**Kick-off: battery vacuum lifter, 400 kg**

A purchasing group for municipal transport depots is tendering for a battery vacuum lifter that hangs from a hoist hook. Its workshops change tram windows, shelter glass and steel panels by hand and with slings, and panes and backs suffer. We plan for 400 lifters a year.

One operator has to pick up a smooth panel, bring it from flat to upright or back, and turn it in its own plane, with a lock at every 45 degrees. Rated load is 400 kg. Panels run from 900 mm square to 2.4 m long and up to 40 mm thick, and may be gripped 50 mm off centre. An upright panel must hang within 12 degrees of plumb. Turning a centred, upright panel may ask 250 N of the operator at most.

The tender calls up EN 13155: at the vacuum where the warning sounds, the grip must hold twice the rated load at every tilt. If power fails, the lifter must warn and hold for five minutes. A charge must last 40 lifts of two minutes.

The depots' hoists are rated at 500 kg, so the lifter may weigh 80 kg. Their hooks need an eye of bar no thicker than 25 mm with a 50 mm opening. Existing extension bars are 40 mm square tube with 12 mm cross pins; the lifter must accept them and feed vacuum to three extra pads. For storage it must lie on a 1200 x 800 mm pallet, with a shelf 300 mm above the pallet's deck. The workshops are dry but full of grinding and glass dust.

Works cost must stay under 1,600 euros. We are a small steel fabrication shop: there is money for no more than two tools above 1,000 euros each, and one welding team.

# The design

**Grip at every tilt**

The panel weighs 3.92 kN. Flat under the lifter it pulls straight off the pads; upright it slides on them. With a friction coefficient of 0.5, the worst angle is about 63 degrees from flat, where the grip needed is √(1 + 1/0.5²) = 2.24 times the weight. Twice the load then asks for 17.5 kN.

I set the warning at -67 kPa. Four pads of 305 mm, sealing on about 290, then give 4 × 0.066 m² × 67 kPa = 17.7 kN; at -60 kPa it would be 15.9 kN, 9% too little. A panel gripped off centre still falls short, and I return to it at the end. Two pads that seal on 410 mm have the same area and fit a 900 mm panel side by side, but across their line they resist rocking only over their own width. Four stand at x 222 and y 245 from the middle and cover 750 x 796 mm.

Each pad is EPDM moulded to an aluminium plate. It slides 10 mm on four steel sleeves under an A356 saddle, so that it can settle on an uneven panel.

**Hanging a pane nearly plumb**

The hook has to sit far up the pane and close to it. The lift arm therefore folds along the lifter, and its bail lies 773 mm from the spindle. The arm must pass over boxes and handrail, which puts its axis 197 mm above the pane. Carried straight out, it would let a 40 mm pane lean atan(201/773) = 14.6 degrees. A dogleg brings the bail down to 114 mm and the lean to about 9.

The bail is 20 mm bar with an opening of 60 x 65 mm. The folded lifter is 1181 mm long.

Two load cases size the steel:

- **Upright:** panel and lifter, 465 kg, pull 4.56 kN at 9 degrees. That is a little over 500 N m about the tilt pivot.
- **Misuse:** someone hoists a flat 2.4 m pane with the arm still latched, so that it tips about its far edge. The bail then takes 4.56 kN × 1.2/1.97 = 2.8 kN, and the hub 2.8 kN × 0.773 m = 2160 N m.

In the second case the 60 x 60 x 4 arm sees 1730 N m / 14.9 cm³ = 116 MPa where it leaves the cheeks.

**A frame that is also a socket**

The 40 mm extension bars choose the frame tube: 50 x 50 x 4 is 42 mm inside. Four arms splay from the frame's corners, and their open ends are the sockets. If the two side tubes alone carried the hub moment, they would see at most 1080 N m / 9.8 cm³ = 110 MPa. A 10 mm base plate closes the frame, doubled by an 8 mm hub plate at the spindle. I estimate 230 MPa there in the misuse case, still to be tested.

**Two joints worked by hand**

Geared drives with brakes on both joints would take money from a 1,600 euro lifter and need a larger battery. The hoist is there anyway to help a heavy pane over, so both joints move by hand and lock mechanically.

*Rotation.* A 40 mm spindle of 42CrMo4 rises through the base plate into a steel block with two PTFE-lined bushes. An upright load acts 121 mm from the middle of the bushes: 0.55 kN m over their 34 mm spacing is 16 kN each, plus their share of the weight. At a friction of 0.1 that makes 32 kN × 0.1 × 20 mm = 64 N m. A handrail 360 mm from the axis brings the push to about 180 N. In the misuse case the spindle sees 2160 N m / 6.3 cm³ = 345 MPa, against a yield of about 650. That leaves out the notch at its flange, where the corner is drawn sharp: it needs a radius, and its fatigue has to be worked out.

A sprung pin drops into eight holes on a 200 mm circle. A panel 50 mm off centre makes 196 N m, or 2 kN on the pin. A cam thrown over keeps the pin up.

*Tilt.* The arm's two cheeks turn with a 20 mm pin in the block. When the arm is folded, a 20 mm catch pin lies under a hook on the block, and its pull passes 70 mm from the pivot. It takes about 7.5 kN upright and 29 kN in misuse. As a beam resting freely in link and lever, the pin then reaches about 680 MPa; bar sold hardened and tempered yields at about 750. The hook pries on its two M10 screws with 29 × 70/34/2 = 30 kN each, so they must be class 10.9, with a proof load of 48 kN; the parts list doesn't name the class yet.

With the arm raised, a second hook on the same lever takes a stud beside the block. The bail is then 55 mm off the spindle axis, so a centred pane makes at most 4.56 kN × 55 mm = 250 N m, or 4.4 kN on the stud. Gripped 50 mm off centre, its pull can pass 80 mm from the pivot, for 365 N m and 6.5 kN. Both hooks are undercut, so load draws them in. The pane must be set down or pushed against its stop before the knob will lift.

**Air and current**

A separate vacuum tank costs money and room. The handrail is 2 m of 30 x 2 tube, so sealed at its ends it holds 2.0 m × 531 mm² = 1.06 litres and serves as tank and manifold. Each pad has a ball valve and a coiled hose to the rail. Three capped valves wait in clips for extension pads. A screen in each pad's port and a bowl filter before the pump keep dust out.

With power lost, a check valve and a normally shut release valve keep the air out, and a buzzer with its own 9 V cell sounds. One pump, at 12 V and 48 W, serves all pads. It stops at -76 kPa and restarts at -70, before the vacuum falls to the warning. The warning's switch also has 6 kPa between its two points: set to sound at -67 on falling vacuum, it clears at -73. Everything on draws 4.7 A, so 80 minutes of lifts use 6.3 Ah of the 12 Ah battery.

Battery, controls, pump and valves sit in four sheet boxes round the frame. They turn with the pads, so no wire or hose crosses the tilt or the rotation. The coils stay below the top of the rail, clear of the arm.

**What 400 a year allows**

The two dear tools go to two pieces needed 1,600 times: the pad mould and an iron die for the saddles, which asks for 1 to 2 degrees of draft and 1.5 mm of stock on the base and the arm's seat. Most of the rest is sawn tube, laser-cut plate, folded 1.5 mm sheet and turned bar. Seats that must line up are cut after welding: the hub is faced and bored, the arm's fork faced and reamed.

The frame is welded, leak-tested and coated first. Then come spindle, pads, boxes, block and arm, and last the stowed valves and hoses. For service, one M10 bolt and the hose's nut free a pad with its valve on. The filter bowl unscrews through the box floor, and the rail has a drain plug.

**Against the brief**

- **Twice the load at every tilt:** missed on paper. For a centred panel the factor is 4.5 flat, 2.1 upright and 2.0 at the worst angle; off centre, one pad carries more than its share. It needs the friction of 0.5, to be tested on the depots' panels. At the worst angle 17.7 kN leaves 1% to spare, while 50 mm off centre, on the diagonal, puts up to 50 × √(1/222² + 1/245²) = 30% more of the straight pull on the nearest pad, so the pads must grow. For the 900 mm panel they can grow only toward the middle; their size has to be worked out before the mould is ordered.
- **Within 12 degrees of plumb:** met, about 9; a pane whose centre lies 50 mm nearer the bail leans atan(118/730) = 9.2.
- **Flat to upright and back:** met, with 90 degrees of tilt and a latch at both ends; a heavy pane needs the hoist's help.
- **Lock every 45 degrees, 50 mm off centre:** met without long extension bars, 2 kN on the pin.
- **250 N push:** about 180 N calculated; to be tested.
- **Five-minute hold and warning:** to be tested.
- **40 lifts:** not shown yet. They take about half the rated charge, but a lead-acid battery gives less than that rating at 4.7 A, and less again with age. What an old one still gives, and how long the pump really runs, have to be worked out.
- **80 kg:** met on estimate as drawn, open with the changes. The load cases use 65 kg and a tally by groups gives 71; whether larger pads, second circuit, longer dogleg, damper and weight keep within the 9 left has to be added up, and the first one will be weighed.
- **900 mm panel:** met when centred, 796 mm over the pads. Gripped 50 mm off centre, that leaves only 2 mm at the edge, which isn't shown to cover tolerances and the spread of a lip pressed flat; if it doesn't, the pads must stand closer together.
- **Pallet and shelf:** met, 1181 x 786 x 238 mm with the pendant laid on a box.
- **Hook, extension bars, three extra pads:** met for fit and vacuum. Bars that reach more than about 120 mm out of their sockets lie in the bail's path, about 40 degrees to each side, so between two of them the folded arm can't reach its next lock. The pane must then be turned while flat, with the arm raised, and by quarter turns; is that enough for the depots?
- **Two dear tools:** met.
- **One welding team:** open until the weld hours of 400 lifters a year are added up.
- **Dust:** to be tested.
- **1,600 euros:** not costed; parts, labour and the changes below must be priced before release. Hand joints, stock tube and the rail as tank serve it.

Some weak spots remain. The folded arm passes 8 mm above the rail and 7 above the box screws, so fingers must stay away during a turn. The arm must ride higher, on a longer dogleg, until a gloved hand on the rail clears it; the shelf leaves 62 mm, but the raised arm's tube stands only 22 mm from the sweep of the index knob, and the latch's spring post only 11, so those gaps have to be worked out too. All pads share one circuit, so one leak drains them all. It must be split in two, each with a diagonal pair of pads, half the rail and its own valves and warning; at -67 kPa a pair just holds a centred panel, 8.85 kN against 8.77, but not one gripped 50 mm off centre, so the pads' size has to be worked out for a lone pair too. A centred flat pane hangs about 4 degrees off level, and one gripped off centre up to 7. The tilt has no damper, so a heavy pane is tilted on its edge with the hoist. An oil damper between arm and block must slow a pane unlatched in the air; its size and weight have to be worked out. Hoisting a flat pane with the latch shut can put 3.8 kN on one pad that holds 4.4, and the steel isn't sure to bear it. The catch pin comes within a tenth of a yield that its supplier must guarantee, the base plate is untested, and the hub's six M8 screws need a sum. The instructions forbid such a lift, and a weight on the block must push the catch pin off its hook whenever the lifter lies flat. Trials must match it to the latch spring. It can't free a latch under load, so the instructions also forbid laying an upright pane down with the latch shut, which pulls as hard on the pad.

None of these changes is in the model that follows, and I won't release it until all are in and tried.

design.py (build123d, millimetres) builds the pieces and their assembly, and ends with product, the parts list, where each made piece names the folder of its shop programs. Its other words: bodies: what moves as one, the first standing still; joins: how the copies of a body hold; joints: a tree, each at 0 in the pose drawn; stops: copies that meet at the end of a range; followers: pushed along until they touch; springs: their two ends; cables: drawn only; order: each copy with the way it comes from, and how far; show: about six seconds of the product at work; yearly: how many are made in a year; spec: the ratings, loads, sizes and flows of such a product; drives: what moves each axis; tools: tool points with their payload. Part 1 of 4:

FILE: design.py
"""Battery vacuum lifter: four pads, 400 kg, tilt and rotation by hand."""
import math

from build123d import *


# ---------------------------------------------------------------- frame
TUBE, TUBE_WALL, TUBE_R = 50, 4, 6
FRAME_Z = 85
FRAME_LOW, FRAME_TOP = FRAME_Z - TUBE / 2, FRAME_Z + TUBE / 2
TRAY = 296
CROSS_W = 40
SIDE_X, CROSS_Y = (TRAY + TUBE) / 2, (TRAY + CROSS_W) / 2
SIDE_FACE, CROSS_FACE = TRAY / 2 + TUBE, TRAY / 2 + CROSS_W
KNEE_Y, ARM_ANGLE, ARM_LEN = 180, 37, 252
PAD_AT, SOCKET_PIN_AT = 82, ARM_LEN - 35
SADDLE_BOLT_HOLE, SOCKET_PIN_HOLE = 11, 12.5
SOCKET_CLIP_AT = 54.5  # ISO 2341 B 12x60
RIVET_NUT_D, RIVET_NUT_HEAD, RIVET_NUT_LEN = 9, 12, 13  # M6, countersunk
PLATE_T, PLATE_GAP, PLATE_R = 10, 0.2, 3
HUB_PLATE_D, HUB_PLATE_T = 160, 8  # doubles the base plate under the spindle
PLATE_TOP, HUB_LOW = FRAME_LOW + PLATE_T, FRAME_LOW - HUB_PLATE_T
INDEX_R, INDEX_D, INDEX_HOLES = 100, 25, 8
HOSE_SLOT, HOSE_SLOT_AT = (36, 14), (-42, 131)
SIDE_BOLTS_Y = (-95, 0, 95)
CROSS_BOLTS_X, CROSS_BOLTS_Z = (-62, 62), 75
FLANGE_SCREWS_X = (-102, 102)

# ---------------------------------------------------------------- handrail, which is also the vacuum reserve
RAIL_D, RAIL_WALL, RAIL_BEND, RAIL_Z = 30, 2, 70, 144
RAIL_Y, RAIL_BACK_X, RAIL_LEFT_X, RAIL_RIGHT_X = 360, -396, -193, 160
RAIL_SLANT, RAIL_END = 42, 200
RAIL_CAP_D, RAIL_CAP_T = 29, 2
POST_D = 25
PORT_DIP, BOSS_D, BOSS_LEN = 30, 18, 17
G14, G14_PITCH, G14_CORE = 13.157, 1.337, 11.8  # ISO 228 G1/4
G18, G18_PITCH, G18_CORE = 9.728, 0.907, 8.8  # ISO 228 G1/8
BOSS_THREAD, BOSS_DRILL, BOSS_BORE = 11, 14, 6

# ---------------------------------------------------------------- rotation
JOURNAL_D, JOURNAL_PLAY = 40, 0.04  # f7 in the bushes
HUB_D, HUB_FLANGE_T, COLLAR_T, HUB_PCD, HUB_SCREWS = 80, 10, 13, 62, 6
BUSH_D, BUSH_LEN, BUSH_FLANGE_D, BUSH_FLANGE_T = 44, 26, 53, 2  # ISO 3547, lined with PTFE
BUSH_SINK, BUSH_SINK_D, END_PLAY = 1.8, 54, 0.5
BLOCK, BLOCK_W, BLOCK_FRONT, BLOCK_BACK = 60, 58, -130, 130
BLOCK_LOW = PLATE_TOP + COLLAR_T + BUSH_FLANGE_T
BLOCK_TOP = BLOCK_LOW + BLOCK
SHOULDER_Z = BLOCK_TOP - BUSH_SINK + BUSH_FLANGE_T + END_PLAY
NUT_M, NUT_PITCH, NUT_D, NUT_T = 36, 1.5, 55, 10  # GB/T 812 round nut
THRUST_D, THRUST_T = 54, 2
SPINDLE_END = 22.6
KEY_W, KEY_DEPTH = 6, 3
LEAD, ROOT_R, TOOL_R = 0.5, 1, 0.5
INDEX_PLAY, INDEX_BODY, INDEX_STEM_D, INDEX_ROOF = 0.2, 45, 12, 8
INDEX_NOSE, INDEX_NOSE_PLAY = 11, 0.6
INDEX_KEY_D, INDEX_KEY_LEN, INDEX_KEY_Z, INDEX_KEYWAY_END = 5, 20, 95, 15  # keeps the knob beside the block
CAM_LEFT, CAM_RIGHT, CAM_LOW, CAM_HIGH, CAM_W, CAM_R = 9, 26, 10, 26, 26, 3
CAM_SLOT, CAM_SLOT_END, CAM_STEM_Z, CAM_PIN_D = 12.6, 13, 15, 6
CAM_CLIP_AT = 28.8  # ISO 2341 B 6x32
CAM_Z = BLOCK_TOP + CAM_LOW
INDEX_LIFT = CAM_HIGH - CAM_LOW
INDEX_OVER_PIN = 7
INDEX_SPRING = dict(wire=1.4, outer=20, active_coils=6, free_length=48, fitted_length=BLOCK_TOP - INDEX_ROOF - FRAME_LOW - INDEX_BODY)
STEM_D, STEM_THREAD, SHORT_STEM, LONG_STEM = 14, 12, 19, 30
KNOB_D, KNOB_FLAT = 40, 17.5  # DIN 319

# ---------------------------------------------------------------- tilt; outlines are (y, z) from the pivot
TILT_Y, TILT_Z, TILT_RANGE = -52, 117, 90
LIFT, LIFT_Z, LIFT_ROOT, LIFT_TIP, DOGLEG_LOW = 60, 197, -140, -663, 112
LIFT_CAP, LIFT_CAP_T, FOOT_LEN, FOOT_T = 58, 3, 70, 6
LIFT_KNEE_R = 8  # a larger round would cut through the mitre's wall
BAIL_D, BAIL_Z, BAIL_ROOT, BAIL_CENTRE = 20, 114, -630, -733
BAIL_R = (LIFT + BAIL_D) / 2
FLAT_T, CHEEK_R, CHEEK_TIP = 10, 30, 3
CHEEK_X = LIFT / 2
CHEEK_OUT = CHEEK_X + FLAT_T  # the fork's outer faces are milled to this after welding, within 0.05 each
PIVOT_D, PIVOT_HEAD_D, PIVOT_HEAD_T, PIVOT_NIP = 20, 28, 2.5, 0.2
PIVOT_THREAD, PIVOT_DRILL = 20, 25
SLEEVE_D, SLEEVE_LEN, PIVOT_PLAY = 23, 25, 0.05  # ISO 3547, lined with PTFE
CAP_D, CAP_T, WASHER_T, SPRING_WASHER_T = 52, 5, 2, 2.2
CATCH_Y, CATCH_Z, CATCH_D, CATCH_SPACER, CATCH_THREAD = -130, 130, 20, 10, 24
CATCH_NECK_D, CATCH_PLAY, CATCH_GAP = 14, 0.04, 1.5
NOTCH_Y, NOTCH_Z = -118, 117  # the block's nose is cut down where the catch pin swings
REST_D, REST_LEN, REST_AT = 12, 80, 42  # the pin that the folded arm lies on
RIGHT_LUG_T, LEFT_LUG_T, RIGHT_LUG, LEFT_LUG = 12, 15, (16, 110), (21, 103)  # each lug's back lower corner
LUG_FACE_Z, LUG_TOP = 119, 133
STUD_Y, STUD_Z, STUD_D, STUD_LEN, STUD_DRILL = 6, 118, 16, 30, 1  # the dowel that holds the pane flat
DOWEL_PRESS = 0.03  # the seats of both are reamed so much under size
LATCH_Y, LATCH_D, LATCH_AF, LATCH_RANGE = -152, 16, 12, 22
SPACER_T, LATCH_PLAY, LATCH_SEAT, LATCH_THREAD, LATCH_HUB = 3, 0.8, 9.5, 17, 15  # the play at each end outlasts powder and the thickest washers
LINK_X, LEVER_X = CHEEK_OUT + SPACER_T + LATCH_PLAY, -CHEEK_OUT - 2 * SPACER_T - LATCH_PLAY
LATCH_HALF = (LINK_X - LEVER_X) / 2
LINK_W, LINK_LOBE, LINK_R = 26, 19, 4
HOOK_W, HOOK_LOW, HOOK_TOP, HOOK_BACK, HOOK_BLEND = 55, 142, 167, -60, 10.5
HOOK_NOSE, HOOK_TIP, HOOK_PLAY, HOOK_UNDERCUT, HOOK_RAMP = 7, 2.5, 1.2, 2, 35
HOOK_SCREWS, HOOK_SEAT_Z, HOOK_THREAD, HOOK_DRILL = [(x, -94) for x in (-14, 14)], 153, 17, 20
TAIL_PLAY, TAIL_UNDERCUT, TAIL_RAMP, TAIL_TOE, TAIL_BACK, TAIL_THROAT = 1.5, 4, 42, 16, 26, 35
LEVER_LEN, LEVER_RISE = 68, 5
LATCH_STOP_R, LATCH_STOP_D, LATCH_STOP_LEN, SLOT_PLAY = 30, 8, 24, 0.5
ANCHOR_Y, ANCHOR_Z, SPRING_POST = -329, 213, 30
SPRING_X = LINK_X + FLAT_T / 2

# ---------------------------------------------------------------- pads
PAD_D, PAD_LIP, PAD_FACE, PAD_TOP, PAD_FLOAT = 305, 2, 8, 28, 10
PAD_PLATE_D, PAD_PLATE_T, PAD_FLANGE_D, PAD_FLANGE_T = 186, 15, 200, 7
PAD_PORT, PAD_PORT_D = 60, 14
PAD_RINGS, RING_W, RING_H, PAD_GROOVE = (22, 42, 76, 92), 6, 3, 6
GUIDE_AT, GUIDE_HEAD_D, GUIDE_HEAD_T = (62, 55), 16, 3
GUIDE_D, GUIDE_BORE, GUIDE_LEN, GUIDE_THREAD, GUIDE_DRILL = 12, 6.5, 18, 10.5, 12.2
PAD_SPRING_SEAT_D, PAD_SPRING_SEAT, PAD_SPRING_POCKET = 31, 2, 25
PAD_SPRING = dict(wire=2.5, outer=30, active_coils=4, free_length=46, fitted_length=PAD_SPRING_SEAT + PAD_SPRING_POCKET)
SADDLE_D, SADDLE_T, DRAFT, SADDLE_STOCK, CAST_R, SADDLE_EDGE_R = 194, 9, 2, 1.5, 2, 1
SADDLE_HIGH, SADDLE_REACH, SADDLE_TOE, SADDLE_OUT, SADDLE_PLAY = 70, 85, 12, 37, 1
SADDLE_FLOOR, SADDLE_BOLT_Z = FRAME_LOW - PAD_TOP, FRAME_Z - PAD_TOP
SADDLE_SEAT, SADDLE_SEAT_W = 34, 28
GUSSET_AT, GUSSET_T, GUSSET_HIGH, GUSSET_REACH = 22, 6, 50, 84
BEARER_AT, BEARER_T, SADDLE_BOSS = 50, 8, 48
SADDLE_WINDOW, SPOT_D = 20, 18
ELBOW_Z, VALVE_SLEW = 70, 15
VALVE_SEAT, VALVE_PLUG, VALVE_END, FITTING_LEN = 14, 51, 72, 20
VALVE_HEX, CHECK_LEN = 18, 40
HOSE_D, HOSE_BORE, HOSE_IN, HOSE_GRIP = 8, 5, 8, 0.6
PENDANT, PENDANT_NOSE, PENDANT_END, BOOT_D, BOOT_LEN = (54, 46), 88, 243, 20, 66
BUTTON_D, BUTTON_FIRST, BUTTON_PITCH = 18, 150, 24
PENDANT_SEAM, PENDANT_SCREWS, PENDANT_EYE = 2, [(x, 7) for x in (131, 187)], (231, 32)

# ---------------------------------------------------------------- boxes
SHEET, BEND_R, SEAM = 1.5, 1.5, 0.5
BEND = SHEET + BEND_R
BOX_W, BOX_L, BOX_H, BOX_CHAMFER, BOX_Z = 163, 254, 127, 44, 30
BOX_WALL_H, BOX_LIP, BOX_TAB = 78, 22, 20
PAN_END = BOX_L / 2 - 0.5
CORNER_TAB, CORNER_TAB_Z, CORNER_TAB_GAP = 44, (37, 73), 0.2
TOP_SCREWS = [(x, y) for y in (-116, 116) for x in (10, 110)]
LIP_SCREWS_Y, LIP_SCREWS_Z = (-75, 0, 75), 12
VENT_D, VENT_AT = 14, (122, 42)
M4_HOLE, M5_HOLE, M6_HOLE, CLINCH_M4, CLINCH_M5, STANDOFF_HOLE, GROMMET_HOLE = 4.8, 5.8, 7, 5.4, 6.4, 4.2, 16
PUMP_BOX, PUMP_BOX_Z = (180, 125, 106), 40
PUMP_TAB_Z = (10, 74)  # its corner tabs, inside the box
LID_SKIRT, LID_TAB, LID_SCREWS_Y, LID_SCREWS_Z = 11, 28, (57, 80), 88
VALVE_BOX, VALVE_BOX_Z, HOOD_TOP, HOOD_FLANGE = (180, 92, 104), 46, 106, (220, 38)
HOOD_SKIRT, HOOD_SCREWS_X, HOOD_SCREWS_Z, HOOD_SLOT, HOOD_PLAY, VALVE_WALL_H = 22, (-40, 40), 93, 7, 1, 84
PANEL_HOLE, METER_CUT, METER_Y, GREEN_Y, RED_Y, MAIN_Y = 19.2, (57, 27), 48, -5, -48, -91

# ---------------------------------------------------------------- inside the boxes, each from the middle of its own box's inner edge
BATTERY, BATTERY_AT, FOAM_T, FOAM_SQUEEZE = (98, 151, 95), (63, -6), 10, 3.2
STRAP_W, STRAP_FOOT, STRAP_PLAY, STRAP_SCREW, STRAP_EAR = 30, 22, 0.8, 14, 34
STRAP_HALF = BATTERY[1] / 2 + STRAP_PLAY + SHEET
CHARGER, CHARGER_AT, CHARGER_PITCH = (28, 70, 40), (136, 0), 50
BREAKER_AT, JACK_AT = (122, 50), (84, 50)
TRUNK_Y, SOLENOID_WIRE_Y, PUMP_WIRE_Y, GROMMET_Z, WIRE_CLIP_X = 92, 62, 32, 17, 100
GLAND_AT, SENSE_AT, GAUGE_AT, GAUGE_D = (20, 36), (118, 72), (-50, 48), 50
MANIFOLD, MANIFOLD_LEN, MANIFOLD_PORTS, MANIFOLD_SCREWS, GALLERY_D = 25, 110, (20, 58, 90), 7, 8.5
MANIFOLD_THREAD, MANIFOLD_DRILL, GALLERY_END, GALLERY_Z, MANIFOLD_TAP, MANIFOLD_TAP_DRILL = 10, 14, 16, -2, 8, 10.5
SENSE_MANIFOLD_AT, VALVE_MANIFOLD_AT, BOWL_HOLE = (85, 20), (29, 62), 36
BOARD, BOARD_T, BOARD_AT, BOARD_HOLES, STANDOFF_H = (100, 96), 1.6, (61, -57), (45, 43), 8
SOCKETS = {"J1": (2, 42, 31), "J2": (3, 42, 17), "J3": (4, 42, -1), "J5": (5, -10, 27), "J4": (6, 42, -24), "J6": (7, -10, -24)}  # ways, x, y; no two are alike
SOCKET_PITCH, SOCKET_H = 3.96, 17  # JST VH
PUMP_AT, PUMP_AXIS, PUMP_FEET = (-28, 78), 32, (17, 26)
PUMP_HOSE_AT, PUMP_WIRE_AT, SOLENOID_WIRE_AT = (42, 22), (68, 22), (10, 62)

# ---------------------------------------------------------------- clips that keep valves and hoses out of the lift arm's way
CLIP_W, CLIP_WALL, CLIP_FLOOR, CLIP_MOUTH = 10, 1.6, 2.4, 0.8  # the mouth as a share of the bore
CLIP_STRIP, CLIP_FOOT, CLIP_FLARE = 0.6, 11, 6
VALVE_CLIP_D, VALVE_CLIP_H, VALVE_CLIP_AT = 20.6, 17, 35  # it grips the corners of a valve's hexagon, so far from the elbow
HOSE_CLIP_H, HOSE_CLIP_REACH = 7, 11
ARM_CLIP_AT, HOOD_CLIP_X, HOOD_CLIP_NOTCH = 66, 66, 14
BATTERY_CLIP_AT, BATTERY_CLIP_RISE = (77, 66), 18
CHECK_CLIP_AT, CHECK_CLIP_RISE = (-96, 90), 20
PUMP_CLIP_AT, VALVE_BOX_CLIP_AT = (106, 16), (74, 16)  # on both side walls

MIN3 = (Align.CENTER, Align.CENTER, Align.MIN)
MAX3 = (Align.CENTER, Align.CENTER, Align.MAX)
UP, DOWN, RIGHT, LEFT, BACK, FRONT = (0, 0, 1), (0, 0, -1), (1, 0, 0), (-1, 0, 0), (0, 1, 0), (0, -1, 0)
CORNERS = [(1, -1), (1, 1), (-1, 1), (-1, -1)]


# ================================================================ helpers
def sin(a):
    return math.sin(math.radians(a))


def cos(a):
    return math.cos(math.radians(a))


def tan(a):
    return math.tan(math.radians(a))


def polar(r, a):
    return Vector(r * cos(a), r * sin(a))


def bearing(v):
    return math.degrees(math.atan2(v.Y, v.X))


def at(point, z=UP, x=None):
    """The place at point whose z axis runs along z."""
    return Location(Plane(origin=point, x_dir=x, z_dir=z))


def spot(place, x=0, y=0, z=0):
    return (place * Pos(x, y, z)).position


def way(place, x=0, y=0, z=0):
    return spot(place, x, y, z) - place.position


def box_section(w, h):
    with BuildSketch() as s:
        RectangleRounded(w, h, TUBE_R)
        RectangleRounded(w - 2 * TUBE_WALL, h - 2 * TUBE_WALL, TUBE_R - TUBE_WALL, mode=Mode.SUBTRACT)
    return s.sketch


def hexagon(across_flats):
    with BuildSketch() as s:
        RegularPolygon(across_flats / 2, 6, major_radius=False)
    return s.sketch


def folded(*outside):
    """The section of a folded sheet, from the corners of its skin; the metal lies to their left."""
    ways = [(Vector(b) - Vector(a)).normalized() for a, b in zip(outside, outside[1:])]
    left = [Vector(-w.Y, w.X) for w in ways]
    inside = [Vector(p) + (a + b) * (SHEET / (1 + a.dot(b))) for p, a, b in zip(outside, [left[0], *left], [*left, left[-1]])]
    with BuildSketch() as s:
        Polygon(*outside, *[(p.X, p.Y) for p in reversed(inside)], align=None)
        for k, (a, b) in enumerate(zip(ways, ways[1:]), 1):
            radii = (BEND, BEND_R) if a.cross(b).Z > 0 else (BEND_R, BEND)
            for corner, radius in zip((outside[k], inside[k]), radii):
                fillet(s.vertices().sort_by_distance(corner)[0], radius)
    return s.sketch


def blind_thread(d, core, thread, drilled, point=140):
    """The room of a blind tapped hole that goes down from z = 0."""
    with BuildPart() as p:
        with BuildSketch(Plane.XZ):
            Polygon((0, 0), (0, -drilled - core / 2 / tan(point / 2)), (core / 2, -drilled), (core / 2, -thread), (d / 2, -thread), (d / 2, 0), align=None)
        revolve(axis=Axis.Z)
    return p.part


def rims(part, d, z=None):
    """The round edges of diameter d, at height z if that is given."""
    return [e for e in part.edges().filter_by(GeomType.CIRCLE) if abs(2 * e.radius - d) < 1e-4 and (z is None or abs(e.arc_center.Z - z) < 1e-4)]


def inside_corners(part):
    """The edges at which two faces meet in a hollow corner."""
    normals = {}
    for face in part.faces():
        for edge in face.edges():
            normals.setdefault(edge, []).append(face.normal_at(edge @ 0.5))
    return [edge for edge, n in normals.items() if len(n) == 2 and n[0].get_angle(n[1]) > 10 and part.is_inside(edge @ 0.5 + (n[0] - n[1]).normalized() / 10)]


def drill(d, places, depth=2 * BEND):
    """Holes that reach depth / 2 to each side of each place."""
    with BuildPart() as p:
        with Locations(*places):
            Cylinder(d / 2, depth)
    return p.part


# ================================================================ frame
def rivet_nut_seats(places):
    with BuildPart() as p:
        with Locations(*places):
            Cylinder(RIVET_NUT_D / 2, 2 * TUBE_WALL, align=MAX3)
            Cone(RIVET_NUT_D / 2, RIVET_NUT_HEAD / 2, (RIVET_NUT_HEAD - RIVET_NUT_D) / 2, align=MAX3)
    return p.part


def make_base_plate():
    with BuildPart() as p:
        with BuildSketch():
            RectangleRounded(TRAY - 2 * PLATE_GAP, TRAY - 2 * PLATE_GAP, PLATE_R)
            with Locations(HOSE_SLOT_AT):
                SlotOverall(*HOSE_SLOT, mode=Mode.SUBTRACT)
        extrude(amount=PLATE_T)
        Hole(JOURNAL_D / 2)
        with PolarLocations(INDEX_R, INDEX_HOLES):
            Hole(INDEX_D / 2)
        with PolarLocations(HUB_PCD / 2, HUB_SCREWS):
            Hole(9 / 2)
    return p.part


def make_hub_plate():
    """Welded all round under the base plate. Its face and bore, cut after welding, set the spindle square to the frame."""
    with BuildPart() as p:
        Cylinder(HUB_PLATE_D / 2, HUB_PLATE_T, align=MIN3)
        Hole(JOURNAL_D / 2)
        chamfer(rims(p.part, JOURNAL_D, 0), LEAD)
        with PolarLocations(HUB_PCD / 2, HUB_SCREWS):
            Hole(9 / 2)
    return p.part


def make_side_tube():
    with BuildPart() as p:
        extrude(Plane.XZ * box_section(TUBE, TUBE), KNEE_Y + TUBE, both=True)
        for end in (1, -1):
            split(bisect_by=Plane((0, end * KNEE_Y, 0), z_dir=(sin(ARM_ANGLE / 2), end * cos(ARM_ANGLE / 2), 0)), keep=Keep.BOTTOM)
        add(rivet_nut_seats([at((TUBE / 2, y, 0), RIGHT) for y in SIDE_BOLTS_Y]), mode=Mode.SUBTRACT)
    return p.part


def make_front_tube():
    with BuildPart() as p:
        extrude(Plane.YZ * box_section(CROSS_W, TUBE), TRAY / 2, both=True)
        add(rivet_nut_seats([at((x, CROSS_W / 2, CROSS_BOLTS_Z - FRAME_Z), BACK) for x in CROSS_BOLTS_X]), mode=Mode.SUBTRACT)
    return p.part


def make_back_tube():
    with BuildPart() as p:
        add(make_front_tube())
        add(drill(4, [(x, 0, TUBE / 2) for x in FLANGE_SCREWS_X], TUBE / 2), mode=Mode.SUBTRACT)
        add(drill(4, [at((CHECK_CLIP_AT[0], -CROSS_W / 2, CHECK_CLIP_AT[1] - FRAME_Z), FRONT)], TUBE / 2), mode=Mode.SUBTRACT)
    return p.part


def make_pad_arm():
    """Its open end is the socket for an extension of 40 mm square tube."""
    with BuildPart() as p:
        extrude(Plane.YZ.offset(-TUBE) * box_section(TUBE, TUBE), ARM_LEN + TUBE)
        split(bisect_by=Plane((0, 0, 0), z_dir=(cos(ARM_ANGLE / 2), sin(ARM_ANGLE / 2), 0)))
        with Locations(at((PAD_AT, 0, 0), BACK)):
            Hole(SADDLE_BOLT_HOLE / 2)
        with Locations(at((SOCKET_PIN_AT, 0, 0), BACK)):
            Hole(SOCKET_PIN_HOLE / 2)
        # For a valve clip; the four arms are alike, so three of these holes stay empty
        add(drill(4, [(ARM_CLIP_AT, 0, -TUBE / 2)], TUBE / 2), mode=Mode.SUBTRACT)
    return p.part


RAIL_HALF = [Vector(RAIL_RIGHT_X, RAIL_Y) + polar(RAIL_END, -RAIL_SLANT), Vector(RAIL_RIGHT_X, RAIL_Y), Vector(RAIL_LEFT_X, RAIL_Y),
             Vector(RAIL_BACK_X, RAIL_Y - (RAIL_LEFT_X - RAIL_BACK_X) * tan(RAIL_SLANT))]
RAIL_CORNERS = RAIL_HALF + [Vector(c.X, -c.Y) for c in reversed(RAIL_HALF)]
# Each port: the straight that it sits on, and how far along it. The drain points straight down
RAIL_PORTS = {"pad 2": (1, 40), "valve box": (1, RAIL_RIGHT_X - VALVE_BOX[0] / 2 + SHEET + MANIFOLD_PORTS[2]), "spare 3": (1, 280), "pad 3": (1, 317),
              "sense": (2, 211), "pad 4": (4, 62), "pad 1": (5, 313), "spare 2": (6, 38), "spare 1": (6, 70), "drain": (5, 163)}


def rail_port(name):
    """A port's seat on the handrail, z pointing out of it."""
    straight, along = RAIL_PORTS[name]
    a, b = RAIL_CORNERS[straight:straight + 2]
    run, dip = (b - a).normalized(), 90 if name == "drain" else PORT_DIP
    out = Vector(-run.Y, run.X) * cos(dip) + Vector(DOWN) * sin(dip)
    return at(a + run * along + out * RAIL_D / 2, out, run)


def make_handrail():
    with BuildPart() as p:
        with BuildLine() as path:
            FilletPolyline(*RAIL_CORNERS, radius=RAIL_BEND)
        with BuildSketch(Plane(RAIL_CORNERS[0], z_dir=RAIL_CORNERS[1] - RAIL_CORNERS[0])):
            Circle(RAIL_D / 2)
            Circle(RAIL_D / 2 - RAIL_WALL, mode=Mode.SUBTRACT)
        sweep(path=path.wire())
        add(drill(BOSS_BORE, [rail_port(name) for name in RAIL_PORTS], RAIL_D - 2 * RAIL_WALL), mode=Mode.SUBTRACT)
    return p.part


def make_rail_cap():
    with BuildPart() as p:
        Cylinder(RAIL_CAP_D / 2, RAIL_CAP_T, align=MIN3)
    return p.part


def make_rail_post():
    with BuildPart() as p:
        Cylinder(POST_D / 2, RAIL_Z - FRAME_TOP, align=MIN3)
        with Locations(at((0, 0, RAIL_Z - FRAME_TOP), RIGHT)):
            Hole(RAIL_D / 2)
    return p.part


def make_port_boss():
    """Coped to the handrail, whose crown lies at z = 0, so that the seam is shut all round. A pin through both bores holds it for tacking."""
    with BuildPart() as p:
        with Locations((0, 0, BOSS_LEN)):
            Cylinder(BOSS_D / 2, BOSS_LEN + RAIL_D / 2, align=MAX3)
        with Locations(at((0, 0, -RAIL_D / 2), RIGHT)):
            Cylinder(RAIL_D / 2, 2 * BOSS_D, mode=Mode.SUBTRACT)
        chamfer(rims(p.part, BOSS_D, BOSS_LEN), LEAD)
        Hole(BOSS_BORE / 2)
        with Locations((0, 0, BOSS_LEN)):
            add(blind_thread(G14, G14_CORE, BOSS_THREAD, BOSS_DRILL), mode=Mode.SUBTRACT)
    return p.part


# ================================================================ rotation
def relief(d, pitch):
    """Diameter and width of the groove at the end of an outside thread."""
    return d - 1.5 * pitch, 2 * pitch


def make_spindle():
    shoulder = SHOULDER_Z - HUB_LOW
    neck, neck_w = relief(NUT_M, NUT_PITCH)
    with BuildPart() as p:
        Cylinder((HUB_D - 1) / 2, HUB_FLANGE_T, align=MAX3)
        Cylinder((JOURNAL_D - JOURNAL_PLAY) / 2, shoulder, align=MIN3)
        with Locations((0, 0, shoulder)):
            Cylinder(NUT_M / 2, SPINDLE_END, align=MIN3)
        chamfer(rims(p.part, NUT_M, shoulder + SPINDLE_END), 1.2)
        chamfer(rims(p.part, HUB_D - 1) + rims(p.part, JOURNAL_D - JOURNAL_PLAY, shoulder), LEAD)
        with BuildSketch(Plane.XY.offset(shoulder + THRUST_T)):
            Circle(NUT_M / 2)
            Circle(neck / 2, mode=Mode.SUBTRACT)
        extrude(amount=neck_w, mode=Mode.SUBTRACT)
        with BuildSketch(Plane.YZ.offset(NUT_M / 2 - KEY_DEPTH)):
            with Locations((0, shoulder + SPINDLE_END)):
                SlotCenterToCenter(2 * SPINDLE_END + 2, KEY_W, rotation=90)
        extrude(amount=KEY_W, mode=Mode.SUBTRACT)
        with PolarLocations(HUB_PCD / 2, HUB_SCREWS):
            Hole(9 / 2)
    return p.part


def make_collar():
    with BuildPart() as p:
        Cylinder((HUB_D - 1) / 2, COLLAR_T, align=MIN3)
        Hole(JOURNAL_D / 2)
        chamfer(p.edges().filter_by(GeomType.CIRCLE), LEAD)
        with PolarLocations(HUB_PCD / 2, HUB_SCREWS):
            Hole(8 / 2)
    return p.part


def make_thrust_washer():
    """Its tongue lies in the spindle's keyway, so that the block can't undo the nuts."""
    with BuildPart() as p:
        with BuildSketch():
            Circle(THRUST_D / 2)
            Circle((NUT_M + 0.4) / 2, mode=Mode.SUBTRACT)
            with Locations((NUT_M / 2, 0)):
                Rectangle(2 * KEY_DEPTH - 0.6, KEY_W - 0.4)
        extrude(amount=THRUST_T)
    return p.part


def make_swivel_block():
    with BuildPart() as p:
        with BuildSketch(Plane.YZ):
            with Locations((0, -BLOCK_LOW)):
                Polygon((BLOCK_FRONT, BLOCK_LOW), (BLOCK_BACK, BLOCK_LOW), (BLOCK_BACK, BLOCK_TOP), (HOOK_BACK, BLOCK_TOP), (HOOK_BACK, HOOK_LOW),
                        (NOTCH_Y, HOOK_LOW), (NOTCH_Y, NOTCH_Z), (BLOCK_FRONT, NOTCH_Z), align=None)
        extrude(amount=BLOCK_W / 2, both=True)
        with Locations((0, 0, BLOCK)):
            CounterBoreHole(BUSH_D / 2, BUSH_SINK_D / 2, BUSH_SINK)
        with Locations(at((0, INDEX_R, 0), DOWN)):
            CounterBoreHole((INDEX_STEM_D + INDEX_PLAY) / 2, INDEX_D / 2, BLOCK - INDEX_ROOF)
        with Locations(at((0, TILT_Y, TILT_Z - BLOCK_LOW), RIGHT)):
            Hole(SLEEVE_D / 2)
        with Locations(at((0, TILT_Y + REST.X, TILT_Z + REST.Y - BLOCK_LOW), RIGHT)):
            Hole((REST_D - DOWEL_PRESS) / 2)
        mouths = rims(p.part, BUSH_D) + rims(p.part, INDEX_D, 0) + rims(p.part, SLEEVE_D)
        chamfer(mouths + [e for e in rims(p.part, REST_D - DOWEL_PRESS) if e.arc_center.X > 0], LEAD)
        with Locations(*[(*screw, HOOK_LOW - BLOCK_LOW) for screw in HOOK_SCREWS]):
            add(blind_thread(10, 8.5, HOOK_THREAD, HOOK_DRILL), mode=Mode.SUBTRACT)
        add(drill(INDEX_KEY_D, [at((0, BLOCK_BACK, INDEX_KEY_Z - BLOCK_LOW), BACK)], 2 * INDEX_KEY_LEN), mode=Mode.SUBTRACT)
        # Where the drill for the catch stud runs out of the lug
        with Locations(at((-BLOCK_W / 2, STUD_Y, STUD_Z - BLOCK_LOW), LEFT)):
            add(blind_thread(STUD_D - 0.25, STUD_D - 0.25, STUD_DRILL / 2, STUD_DRILL, 118), mode=Mode.SUBTRACT)
    return p.part


def make_index_pin():
    cross = CAM_Z - FRAME_LOW
    with BuildPart() as p:
        Cylinder((INDEX_D - INDEX_NOSE_PLAY) / 2, INDEX_NOSE, align=MIN3)
        with Locations((0, 0, INDEX_NOSE)):
            Cylinder((INDEX_D - INDEX_PLAY) / 2, INDEX_BODY - INDEX_NOSE, align=MIN3)
        Cylinder(INDEX_STEM_D / 2, cross + INDEX_OVER_PIN, align=MIN3)
        chamfer(rims(p.part, INDEX_D - INDEX_NOSE_PLAY, 0), 1)
        fillet(rims(p.part, INDEX_STEM_D, INDEX_BODY), ROOT_R)
        chamfer(rims(p.part, INDEX_D - INDEX_PLAY, INDEX_BODY) + rims(p.part, INDEX_STEM_D, cross + INDEX_OVER_PIN), LEAD)
        with Locations(at((0, 0, cross), BACK)):
            Hole((CAM_PIN_D + 0.1) / 2)
        with BuildSketch(Plane.XZ.offset(-INDEX_D / 2)):
            with Locations((0, INDEX_BODY)):
                SlotCenterToCenter(2 * (INDEX_BODY - INDEX_KEYWAY_END), KEY_W, rotation=90)
        extrude(amount=KEY_DEPTH, mode=Mode.SUBTRACT)
        fillet([e for e in inside_corners(p.part) if abs(e.center().Y - INDEX_D / 2 + KEY_DEPTH) < 1e-4], TOOL_R)
    return p.part


def make_index_cam():
    """Thrown over on to its other flat, it keeps the index pin lifted."""
    with BuildPart() as p:
        with BuildSketch(Plane.XZ):
            with Locations(((CAM_RIGHT - CAM_LEFT) / 2, (CAM_HIGH - CAM_LOW) / 2)):
                RectangleRounded(CAM_LEFT + CAM_RIGHT, CAM_LOW + CAM_HIGH, CAM_R)
        extrude(amount=CAM_W / 2, both=True)
        with Locations((CAM_SLOT_END, 0, 0)):
            Box(2 * CAM_RIGHT, CAM_SLOT, 4 * CAM_HIGH, align=(Align.MAX, Align.CENTER, Align.CENTER), mode=Mode.SUBTRACT)
        with Locations(at((0, 0, 0), BACK)):
            Hole((CAM_PIN_D + 0.1) / 2)
        add(drill(10, [at((CAM_RIGHT, 0, CAM_STEM_Z), RIGHT)], 2 * CAM_RIGHT), mode=Mode.SUBTRACT)
    return p.part


def knob_stem(length):
    neck, neck_w = relief(10, 1.5)
    with BuildPart() as p:
        Cylinder(STEM_D / 2, length)
        Cylinder(neck / 2, length + 2 * neck_w)
        with Locations((0, 0, length / 2 + neck_w), at((0, 0, -length / 2 - neck_w), DOWN)):
            Cylinder(10 / 2, STEM_THREAD - neck_w, align=MIN3)
        chamfer([e for end in (1, -1) for e in rims(p.part, 10, end * (length / 2 + STEM_THREAD))], 1.2)
    return p.part


def make_short_stem():
    return knob_stem(SHORT_STEM)


def make_long_stem():
    return knob_stem(LONG_STEM)


def coil_spring(size):
    with BuildPart() as p:
        Cylinder(size["outer"] / 2, size["fitted_length"], align=MIN3)
        Hole(size["outer"] / 2 - size["wire"])
    return p.part


def make_index_spring():
    return coil_spring(INDEX_SPRING)


# ================================================================ tilt
ROOT_CORNER = Vector(LIFT_ROOT + LIFT_CAP_T - TILT_Y, LIFT_Z + LIFT / 2 - TILT_Z)
CATCH = Vector(CATCH_Y - TILT_Y, CATCH_Z - TILT_Z)
LATCH = Vector(LATCH_Y - TILT_Y, LIFT_Z - TILT_Z)
STUD_FOLDED = Vector(TILT_Z - STUD_Z, STUD_Y - TILT_Y)
CHEEK_UPPER = bearing(ROOT_CORNER) - math.degrees(math.acos(CHEEK_R / ROOT_CORNER.length))
CHEEK_LOWER = bearing(CATCH) + math.degrees(math.acos((CHEEK_R + CATCH_GAP + CATCH_D / 2) / CATCH.length))
REST = polar(CHEEK_R + REST_D / 2, CHEEK_LOWER) + polar(REST_AT, CHEEK_LOWER - 90)
STOP_BEARING = bearing(STUD_FOLDED - LATCH) - LATCH_RANGE / 2
LATCH_STOP = LATCH + polar(LATCH_STOP_R, STOP_BEARING)
KNOB_EYE, CATCH_EYE = polar(LEVER_LEN, 180 - LEVER_RISE), CATCH - LATCH


def on_edge(normal, height):
    """The point at that height on the tangent to the cheek's round end."""
    return Vector((CHEEK_R - height * sin(normal)) / cos(normal), height)


def make_right_cheek():
    """Folded, its lower edge lies on the rest pin; raised, its upper edge meets the lug."""
    tip = on_edge(CHEEK_LOWER, ROOT_CORNER.Y - CHEEK_TIP)
    with BuildPart() as p:
        with BuildSketch():
            with BuildLine():
                Polyline(polar(CHEEK_R, CHEEK_UPPER), ROOT_CORNER, (tip.X, ROOT_CORNER.Y), tip, polar(CHEEK_R, CHEEK_LOWER))
                ThreePointArc(polar(CHEEK_R, CHEEK_LOWER), polar(CHEEK_R, -45), polar(CHEEK_R, CHEEK_UPPER))
            make_face()
        extrude(amount=FLAT_T, dir=UP)
        Hole(PIVOT_D / 2)
        with Locations(LATCH):
            Hole(LATCH_D / 2)
    return p.part


def make_left_cheek():
    with BuildPart() as p:
        add(make_right_cheek())
        chamfer(rims(p.part, PIVOT_D, 0), LEAD)
        with Locations(LATCH_STOP):
            Hole(LATCH_STOP_D / 2)
    return p.part


def stop_lug(thick, corner):
    """The cheek meets only its slanted face, which is milled after welding."""
    low, top = (on_edge(CHEEK_UPPER - TILT_RANGE, z - TILT_Z) for z in (LUG_FACE_Z, LUG_TOP))
    back, foot = corner[0] - TILT_Y, corner[1] - TILT_Z
    with BuildPart() as p:
        with BuildSketch() as s:
            Polygon((low.X, foot), (back, foot), (back, top.Y), (top.X, top.Y), (low.X, low.Y), align=None)
            fillet([v for v in s.vertices() if v.X > back - 1 or v.Y < foot + 1], 1.5)
        extrude(amount=thick, dir=UP)
    return p.part


def make_right_lug():
    return stop_lug(RIGHT_LUG_T, RIGHT_LUG)


def make_left_lug():
    with BuildPart() as p:
        add(stop_lug(LEFT_LUG_T, LEFT_LUG))
        with Locations((STUD_Y - TILT_Y, STUD_Z - TILT_Z)):
            Hole((STUD_D - DOWEL_PRESS) / 2)
        chamfer(rims(p.part, STUD_D - DOWEL_PRESS, 0), LEAD)
    return p.part


def knee_corner(y, z):
    """What is rounded off the outer corner of the lift arm's mitre, which lies at y, z."""
    with BuildPart() as p:
        with BuildSketch(Plane.YZ):
            with Locations((y, z)):
                Rectangle(2 * LIFT_KNEE_R, 2 * LIFT_KNEE_R)
            with Locations((y + LIFT_KNEE_R, z - LIFT_KNEE_R)):
                Circle(LIFT_KNEE_R, mode=Mode.SUBTRACT)
        extrude(amount=LIFT, both=True)
    return p.part


def make_lift_tube():
    with BuildPart() as p:
        extrude(Plane.XZ * box_section(LIFT, LIFT), LIFT_ROOT - LIFT_TIP + LIFT)
        split(bisect_by=Plane((0, LIFT_TIP - LIFT_ROOT, 0), z_dir=(0, 1, 1)))
        add(knee_corner(LIFT_TIP - LIFT_ROOT - LIFT / 2, LIFT / 2), mode=Mode.SUBTRACT)
        with Locations(at((0, LATCH_Y - LIFT_ROOT, 0), RIGHT)):
            Hole((LATCH_D + 1) / 2)
        add(drill(6, [at((LIFT / 2, ANCHOR_Y - LIFT_ROOT, ANCHOR_Z - LIFT_Z), RIGHT)], LIFT / 2), mode=Mode.SUBTRACT)
    return p.part


def make_dogleg():
    with BuildPart() as p:
        extrude(box_section(LIFT, LIFT), LIFT_Z - DOGLEG_LOW + LIFT)
        split(bisect_by=Plane((0, 0, LIFT_Z - DOGLEG_LOW), z_dir=(0, -1, -1)))
        add(knee_corner(-LIFT / 2, LIFT_Z - DOGLEG_LOW + LIFT / 2), mode=Mode.SUBTRACT)
    return p.part


def make_arm_cap():
    with BuildPart() as p:
        with BuildSketch():
            RectangleRounded(LIFT_CAP, LIFT_CAP, TUBE_R - 1)
        extrude(amount=LIFT_CAP_T)
    return p.part


def make_foot_plate():
    """Shuts the dogleg between the legs of the bail."""
    with BuildPart() as p:
        with BuildSketch():
            RectangleRounded(LIFT, FOOT_LEN, 2)
        extrude(amount=FOOT_T)
    return p.part


def make_bail():
    leg = BAIL_ROOT - BAIL_CENTRE
    with BuildPart() as p:
        with BuildLine() as path:
            Line((BAIL_R, leg), (BAIL_R, 0))
            ThreePointArc((BAIL_R, 0), (0, -BAIL_R), (-BAIL_R, 0))
            Line((-BAIL_R, 0), (-BAIL_R, leg))
        with BuildSketch(Plane((BAIL_R, leg, 0), z_dir=FRONT)):
            Circle(BAIL_D / 2)
        sweep(path=path.wire())
        chamfer([e for e in rims(p.part, BAIL_D) if abs(e.arc_center.Y - leg) < 1e-4], 1)
    return p.part


def make_pivot_pin():
    length = 2 * CHEEK_OUT - PIVOT_NIP
    with BuildPart() as p:
        Cylinder((PIVOT_HEAD_D - 1) / 2, PIVOT_HEAD_T, align=MAX3)
        Cylinder((PIVOT_D - PIVOT_PLAY) / 2, length, align=MIN3)
        chamfer(rims(p.part, PIVOT_D - PIVOT_PLAY, length), 1)
        chamfer(rims(p.part, PIVOT_HEAD_D - 1, -PIVOT_HEAD_T), LEAD)
        with Locations((0, 0, length)):
            add(blind_thread(10, 8.5, PIVOT_THREAD, PIVOT_DRILL), mode=Mode.SUBTRACT)
    return p.part


def make_pivot_cap():
    with BuildPart() as p:
        Cylinder(CAP_D / 2, CAP_T, align=MIN3)
        Hole(10.5 / 2)
    return p.part


def make_catch_pin():
    """The bar between link and lever; its necks lie in their reamed eyes, and a lock nut draws each on to its shoulder."""
    neck, neck_w = relief(10, 1.5)
    seat, neck_d = LATCH_HALF + LATCH_SEAT, CATCH_NECK_D - CATCH_PLAY
    with BuildPart() as p:
        Cylinder(CATCH_D / 2, 2 * LATCH_HALF)
        Cylinder(neck_d / 2, 2 * seat)
        chamfer([e for end in (1, -1) for e in rims(p.part, neck_d, end * seat)], LEAD)
        fillet([e for end in (1, -1) for e in rims(p.part, neck_d, end * LATCH_HALF)], TOOL_R)
        Cylinder(neck / 2, 2 * (seat + neck_w))
        for end, length in ((1, CATCH_THREAD), (-1, LATCH_THREAD)):
            with Locations(at((0, 0, end * (seat + neck_w)), (0, 0, end))):
                Cylinder(10 / 2, length - neck_w, align=MIN3)
            chamfer(rims(p.part, 10, end * (seat + length)), 1.2)
    return p.part


def make_latch_shaft():
    neck, neck_w = relief(10, 1.5)
    seat = LATCH_HALF + LATCH_SEAT
    with BuildPart() as p:
        Cylinder((LATCH_D - 0.1) / 2, 2 * seat)
        chamfer(p.edges().filter_by(GeomType.CIRCLE), LEAD)
        Cylinder(neck / 2, 2 * (seat + neck_w))
        with Locations((0, 0, seat + neck_w), at((0, 0, -seat - neck_w), DOWN)):
            Cylinder(10 / 2, LATCH_THREAD - neck_w, align=MIN3)
        chamfer([e for end in (1, -1) for e in rims(p.part, 10, end * (seat + LATCH_THREAD))], 1.2)
        with Locations(*[(side * (LATCH_AF + LATCH_D) / 2, 0, end * seat) for side in (1, -1) for end in (1, -1)]):
            Box(LATCH_D, LATCH_D, 2 * LATCH_SEAT, mode=Mode.SUBTRACT)
    return p.part


def make_tilt_hook():
    """Its underside bears square to the pull and is undercut, so that the load draws the catch pin in; its back is the ramp that lets the latch shut by itself."""
    pull = bearing(LATCH - CATCH)
    low, top, back = HOOK_LOW - TILT_Z, HOOK_TOP - TILT_Z, HOOK_BACK - TILT_Y
    along = pull - 90 + HOOK_UNDERCUT
    nose = CATCH + polar(CATCH_D / 2 + HOOK_PLAY, along + 90) - polar(HOOK_NOSE, along)
    tip = nose + polar(HOOK_TIP, pull)
    root, crest = nose + polar((low - nose.Y) / sin(along), along), tip + polar((top - tip.Y) / sin(HOOK_RAMP), HOOK_RAMP)
    with BuildPart() as p:
        with BuildSketch() as s:
            with BuildLine():
                Polyline(nose, root, (back, low), (back, top), crest, tip, close=True)
            make_face()
            for corner, radius in ((root, HOOK_BLEND), (crest, HOOK_BLEND), (nose, LEAD), (tip, 1), ((back, low), 1), ((back, top), 1)):
                fillet(s.vertices().sort_by_distance(corner)[0], radius)
        extrude(amount=HOOK_W / 2, both=True)
        with Locations(*[at((y - TILT_Y, top, x), BACK) for x, y in HOOK_SCREWS]):
            CounterBoreHole(10.5 / 2, 18 / 2, HOOK_TOP - HOOK_SEAT_Z)
    return p.part


def tail_outline():
    """A hook from the latch shaft to the catch stud, with the same nose, but an undercut and ramp of its own"""
    stud, r = STUD_FOLDED - LATCH, STUD_D / 2 + TAIL_PLAY
    centre = Vector(stud.length, -TAIL_PLAY)
    root, throat = centre + polar(r, TAIL_UNDERCUT), centre + polar(r, -90 - TAIL_THROAT)
    nose = root + polar(HOOK_NOSE + TAIL_PLAY, 90 + TAIL_UNDERCUT)
    tip = nose + (HOOK_TIP, 0)
    toe = tip + polar((tip.Y + TAIL_TOE) / cos(TAIL_RAMP), TAIL_RAMP - 90)
    with BuildSketch() as s:
        with BuildLine():
            Polyline(throat, throat + polar((LATCH_HUB - 2 - throat.Y) / sin(TAIL_THROAT), 180 - TAIL_THROAT), (0, LATCH_HUB), (0, -LATCH_HUB),
                     (centre.X, -TAIL_BACK), (toe.X, -TAIL_BACK), toe, tip, nose, root)
            ThreePointArc(root, centre + polar(r, -90), throat)
        make_face()
        for corner, radius in (((toe.X, -TAIL_BACK), LINK_R), (toe, LINK_R), (tip, 1), (nose, LEAD)):
            fillet(s.vertices().sort_by_distance(corner)[0], radius)
    return s.sketch.rotate(Axis.Z, bearing(stud))


def link_outline():
    """From the hub on the latch shaft to the eye of the catch pin."""
    with BuildSketch() as s:
        Circle(LATCH_HUB)
        with Locations(CATCH_EYE / 2):
            SlotCenterToCenter(CATCH_EYE.length, LINK_W, rotation=bearing(CATCH_EYE))
    return s.sketch


def bore_catch_eye(plate, inner_z):
    """The reamed eye, countersunk for the fillet at the pin's shoulder."""
    with BuildPart() as p:
        add(plate)
        with Locations(CATCH_EYE):
            Hole(CATCH_NECK_D / 2)
        chamfer(rims(p.part, CATCH_NECK_D, inner_z), TOOL_R)
    return p.part


def double_flat():
    with BuildSketch() as s:
        Circle((LATCH_D + 0.1) / 2)
        Rectangle(LATCH_AF + 0.2, 2 * LATCH_D, mode=Mode.INTERSECT)
    return s.sketch


def make_latch_link():
    with BuildPart() as p:
        with BuildSketch():
            add(link_outline())
            RectangleRounded(14, 2 * LINK_LOBE, 2)
            add(double_flat(), mode=Mode.SUBTRACT)
        extrude(amount=FLAT_T, dir=UP)
        add(drill(5, [at((0, LINK_LOBE, FLAT_T / 2), BACK)], 2 * LINK_LOBE), mode=Mode.SUBTRACT)
    return bore_catch_eye(p.part, 0)


def make_tilt_lever():
    """One plate holds the knob, the catch pin, the slot for the stop and the tail that holds the pane flat, so that no play lies between them."""
    slack = math.degrees(SLOT_PLAY / LATCH_STOP_R)
    with BuildPart() as p:
        with BuildSketch():
            add(link_outline())
            add(tail_outline())
            with Locations(KNOB_EYE / 2):
                SlotCenterToCenter(LEVER_LEN, 2 * LATCH_HUB, rotation=-LEVER_RISE)
            with BuildLine(mode=Mode.PRIVATE) as swing:
                CenterArc((0, 0), LATCH_STOP_R, STOP_BEARING + slack, LATCH_RANGE - 2 * slack)
            SlotArc(swing.edge(), LATCH_STOP_D + 2 * FLAT_T)
            add(double_flat(), mode=Mode.SUBTRACT)
            SlotArc(swing.edge(), LATCH_STOP_D + 2 * SLOT_PLAY, mode=Mode.SUBTRACT)
        extrude(amount=FLAT_T, dir=UP)
        with Locations(KNOB_EYE):
            Hole(10 / 2)
    return bore_catch_eye(p.part, FLAT_T)


SPRING_FROM, SPRING_TO = Vector(SPRING_X, ANCHOR_Y, ANCHOR_Z), Vector(SPRING_X, LATCH_Y, LIFT_Z + SPRING_POST)
LATCH_SPRING = dict(wire=1.6, outer=11, active_coils=68, free_length=125, fitted_length=round((SPRING_TO - SPRING_FROM).length - 6, 1))


def make_latch_spring():
    return coil_spring(LATCH_SPRING)


# ================================================================ pads
GUIDES = [(sx * GUIDE_AT[0], sy * GUIDE_AT[1]) for sx, sy in CORNERS]
PAD_PLATE_Z = PAD_TOP - PAD_PLATE_T

def make_pad():
    """Rubber, moulded round the pad plate's flange and bonded to it. The lip seals; the rings take the friction."""
    rim, plate, flange, step = PAD_D / 2, PAD_PLATE_D / 2, PAD_FLANGE_D / 2, PAD_PLATE_Z + PAD_FLANGE_T
    with BuildPart() as p:
        with BuildSketch(Plane.XZ):
            with BuildLine():
                Line((0, PAD_FACE), (plate + 20, PAD_FACE))
                TangentArc((plate + 20, PAD_FACE), (rim - 5, 0), tangent=(1, 0))
                Polyline((rim - 5, 0), (rim, 0), (rim, PAD_LIP))
                ThreePointArc((rim, PAD_LIP), (rim - 22, 17), (plate + 6, PAD_TOP - 1))
                Polyline((plate + 6, PAD_TOP - 1), (plate, PAD_TOP - 1), (plate, step), (flange, step), (flange, PAD_PLATE_Z), (0, PAD_PLATE_Z), (0, PAD_FACE))
            make_face()
        revolve(axis=Axis.Z)
        with BuildSketch(Plane.XY.offset(PAD_FACE)):
            for ring in reversed(PAD_RINGS):
                Circle(ring + RING_W / 2)
                Circle(ring - RING_W / 2, mode=Mode.SUBTRACT)
            with PolarLocations(0, 2, angular_range=180):
                Rectangle(PAD_D, PAD_GROOVE, mode=Mode.SUBTRACT)
        extrude(amount=-RING_H)
        with Locations((0, PAD_PORT)):
            Hole(PAD_PORT_D / 2)
    return p.part


def make_pad_plate():
    with BuildPart() as p:
        Cylinder(PAD_PLATE_D / 2, PAD_PLATE_T, align=MAX3)
        with Locations((0, 0, -PAD_PLATE_T)):
            Cylinder(PAD_FLANGE_D / 2, PAD_FLANGE_T, align=MIN3)
        Hole(PAD_SPRING_SEAT_D / 2, PAD_SPRING_SEAT)
        with Locations((0, PAD_PORT)):
            Hole(G18 / 2)
        with Locations(*GUIDES):
            add(blind_thread(6, 5, GUIDE_THREAD, GUIDE_DRILL), mode=Mode.SUBTRACT)
    return p.part


def saddle_casting(stock):
    """The saddle as it leaves the die, with that much stock on the faces that are milled."""
    inner = TUBE / 2 + SADDLE_PLAY / 2 - stock
    lean = tan(DRAFT)
    with BuildPart() as cheek:
        with BuildSketch(Plane.XZ):
            with BuildLine():
                ThreePointArc((-SADDLE_REACH, SADDLE_TOE), (0, SADDLE_HIGH), (SADDLE_REACH, SADDLE_TOE))
                Polyline((SADDLE_REACH, SADDLE_TOE), (SADDLE_REACH + 1, 1), (-SADDLE_REACH - 1, 1), (-SADDLE_REACH, SADDLE_TOE))
            make_face()
        extrude(amount=SADDLE_OUT + 1, dir=BACK)
        split(bisect_by=Plane((0, SADDLE_OUT, SADDLE_T), z_dir=(0, -1, -lean)))
        split(bisect_by=Plane((0, inner, SADDLE_HIGH), z_dir=(0, 1, -lean)))
        for side in (1, -1):
            with BuildSketch(Plane.XY.offset(1)):
                with Locations((side * GUSSET_AT, (SADDLE_OUT - 6 + GUSSET_REACH + 8) / 2)):
                    Rectangle(GUSSET_T + 2, GUSSET_REACH - SADDLE_OUT + 14)
            gusset = extrude(amount=GUSSET_HIGH + 6, taper=DRAFT / 2, mode=Mode.PRIVATE)
            add(gusset.split(Plane((0, GUSSET_REACH, SADDLE_T), z_dir=(0, SADDLE_T - GUSSET_HIGH, SADDLE_OUT - GUSSET_REACH))))
    with BuildPart() as p:
        with BuildSketch(Plane.XY.offset(-stock)):
            Circle(SADDLE_D / 2 + stock * lean)
        extrude(amount=SADDLE_T + stock, taper=DRAFT)
        with PolarLocations(0, 2):
            add(cheek.part)
        with BuildSketch(Plane.XY.offset(SADDLE_T)):
            Rectangle(SADDLE_BOSS, TUBE + 10)
            with Locations((BEARER_AT, 0), (-BEARER_AT, 0)):
                Rectangle(BEARER_T + 2, TUBE + 10)
        extrude(amount=SADDLE_FLOOR - SADDLE_T + stock, taper=DRAFT)
        fillet(inside_corners(p.part), CAST_R)
        fillet(rims(p.part, SADDLE_D - 2 * SADDLE_T * lean, SADDLE_T), SADDLE_EDGE_R)
        with BuildSketch(Plane.XY.offset(-stock)):
            Circle(PAD_SPRING_SEAT_D / 2 + CAST_R + 0.5 + stock * lean)
        extrude(amount=PAD_SPRING_POCKET + stock, taper=DRAFT, mode=Mode.SUBTRACT)
        fillet(p.edges().filter_by(GeomType.CIRCLE).filter_by(lambda e: abs(e.arc_center.Z - PAD_SPRING_POCKET) < 1e-4), CAST_R)
    return p.part


def make_saddle():
    with BuildPart() as p:
        add(saddle_casting(SADDLE_STOCK))
        split(bisect_by=Plane.XY)
        with Locations((0, 0, SADDLE_FLOOR)):
            Box(SADDLE_D, TUBE + SADDLE_PLAY, SADDLE_HIGH, align=MIN3, mode=Mode.SUBTRACT)
        with BuildSketch(Plane.XY.offset(SADDLE_BOLT_Z - 13)):
            with Locations((0, SADDLE_SEAT + 8), (0, -SADDLE_SEAT - 8)):
                SlotOverall(SADDLE_SEAT_W + 6, 16)
        extrude(amount=SADDLE_HIGH, mode=Mode.SUBTRACT)
        with Locations(at((0, 0, SADDLE_BOLT_Z), BACK)):
            Hole(SADDLE_BOLT_HOLE / 2)
        with Locations((0, PAD_PORT)):
            Hole(SADDLE_WINDOW / 2)
        with Locations(*[(*g, SADDLE_T) for g in GUIDES]):
            CounterBoreHole((GUIDE_D + 0.5) / 2, SPOT_D / 2, SADDLE_T - GUIDE_LEN + PAD_FLOAT)
    return p.part


def make_guide_sleeve():
    """Screwed down on the pad plate; the saddle slides on it and hangs the pad by its head."""
    with BuildPart() as p:
        Cylinder(GUIDE_D / 2, GUIDE_LEN, align=MIN3)
        with Locations((0, 0, GUIDE_LEN)):
            Cylinder(GUIDE_HEAD_D / 2, GUIDE_HEAD_T, align=MIN3)
        chamfer(rims(p.part, GUIDE_D, 0), 0.3)
        Hole(GUIDE_BORE / 2)
    return p.part


def make_pad_spring():
    return coil_spring(PAD_SPRING)


# ================================================================ boxes
def wall(x0, x1, y0, y1, z0, z1):
    with BuildPart() as p:
        with Locations(((x0 + x1) / 2, (y0 + y1) / 2, (z0 + z1) / 2)):
            Box(abs(x1 - x0), abs(y1 - y0), abs(z1 - z0))
    return p.part


SLOPE = at((BOX_W - BOX_CHAMFER / 2, 0, BOX_H - BOX_CHAMFER / 2), (1, 0, 1), BACK)
LIP_X, TAB_Z = BOX_W - SHEET, BOX_H - SHEET
STRAP_SCREWS = [(BATTERY_AT[0], BATTERY_AT[1] + end * (STRAP_HALF + STRAP_SCREW)) for end in (-1, 1)]
CHARGER_SCREWS = [(CHARGER_AT[0], CHARGER_AT[1] + end * CHARGER_PITCH / 2) for end in (-1, 1)]
BOARD_POSTS = [(sx * BOARD_HOLES[0], sy * BOARD_HOLES[1]) for sx in (-1, 0, 1) for sy in (-1, 1)]
PUMP_SCREWS = [(PUMP_AT[0] + sx * PUMP_FEET[0], PUMP_AT[1] + sy * PUMP_FEET[1]) for sx, sy in CORNERS]


def side_pan():
    """What the two large boxes share: x runs outward from the frame's side tube. The outer bolts hold the end walls by their corner tabs."""
    slope = BOX_W + BOX_H - BOX_CHAMFER - (SHEET + SEAM) * math.sqrt(2)
    tab_end, shoulder = BOX_W - BOX_CHAMFER - 2, TAB_Z - BEND - 1
    knee, (low, high) = SHEET + CORNER_TAB_GAP + BEND, CORNER_TAB_Z
    with BuildPart() as p:
        extrude(Plane.XZ * folded((0, BOX_WALL_H), (0, 0), (LIP_X, 0), (LIP_X, BOX_LIP)), PAN_END - BEND, both=True)
        ends = folded((BOX_TAB - PAN_END, TAB_Z), (-PAN_END, TAB_Z), (-PAN_END, 0), (PAN_END, 0), (PAN_END, TAB_Z), (PAN_END - BOX_TAB, TAB_Z))
        extrude(Plane.YZ.offset(BEND) * ends, LIP_X - 2 * BEND, dir=RIGHT)
        for end in (1, -1):
            add(wall(SHEET + SEAM, LIP_X - SEAM, end * PAN_END, end * (PAN_END - SHEET), BEND + 1, shoulder))
            add(wall(0, knee + 1, end * PAN_END, end * (PAN_END - BEND), 0, BEND + 1), mode=Mode.SUBTRACT)
            add(wall(0, knee, end * PAN_END, end * (PAN_END - SHEET), low - 2, high + 2), mode=Mode.SUBTRACT)
            corner = [(knee - BEND, end * (PAN_END - CORNER_TAB)), (knee - BEND, end * PAN_END), (knee + 1, end * PAN_END)]
            extrude(Plane.XY.offset(low) * folded(*corner[::-end]), high - low, dir=UP)
        with BuildSketch(Plane.XZ):
            Polygon((tab_end, BOX_H), (tab_end, shoulder), (slope - shoulder, shoulder), (BOX_W, slope - BOX_W), (BOX_W, BOX_H), align=None)
        extrude(amount=BOX_L, both=True, mode=Mode.SUBTRACT)
        add(drill(CLINCH_M4, [(x, y, TAB_Z) for x, y in TOP_SCREWS] + [at((LIP_X, y, LIP_SCREWS_Z), RIGHT) for y in LIP_SCREWS_Y]), mode=Mode.SUBTRACT)
        add(drill(M6_HOLE, [at((0, y, FRAME_Z - BOX_Z), RIGHT) for y in SIDE_BOLTS_Y], 3 * BEND), mode=Mode.SUBTRACT)
        add(drill(VENT_D, [at((VENT_AT[0], -PAN_END, VENT_AT[1]), BACK)]), mode=Mode.SUBTRACT)
        add(drill(GROMMET_HOLE, [at((0, TRUNK_Y, GROMMET_Z), RIGHT)]), mode=Mode.SUBTRACT)
    return p.part
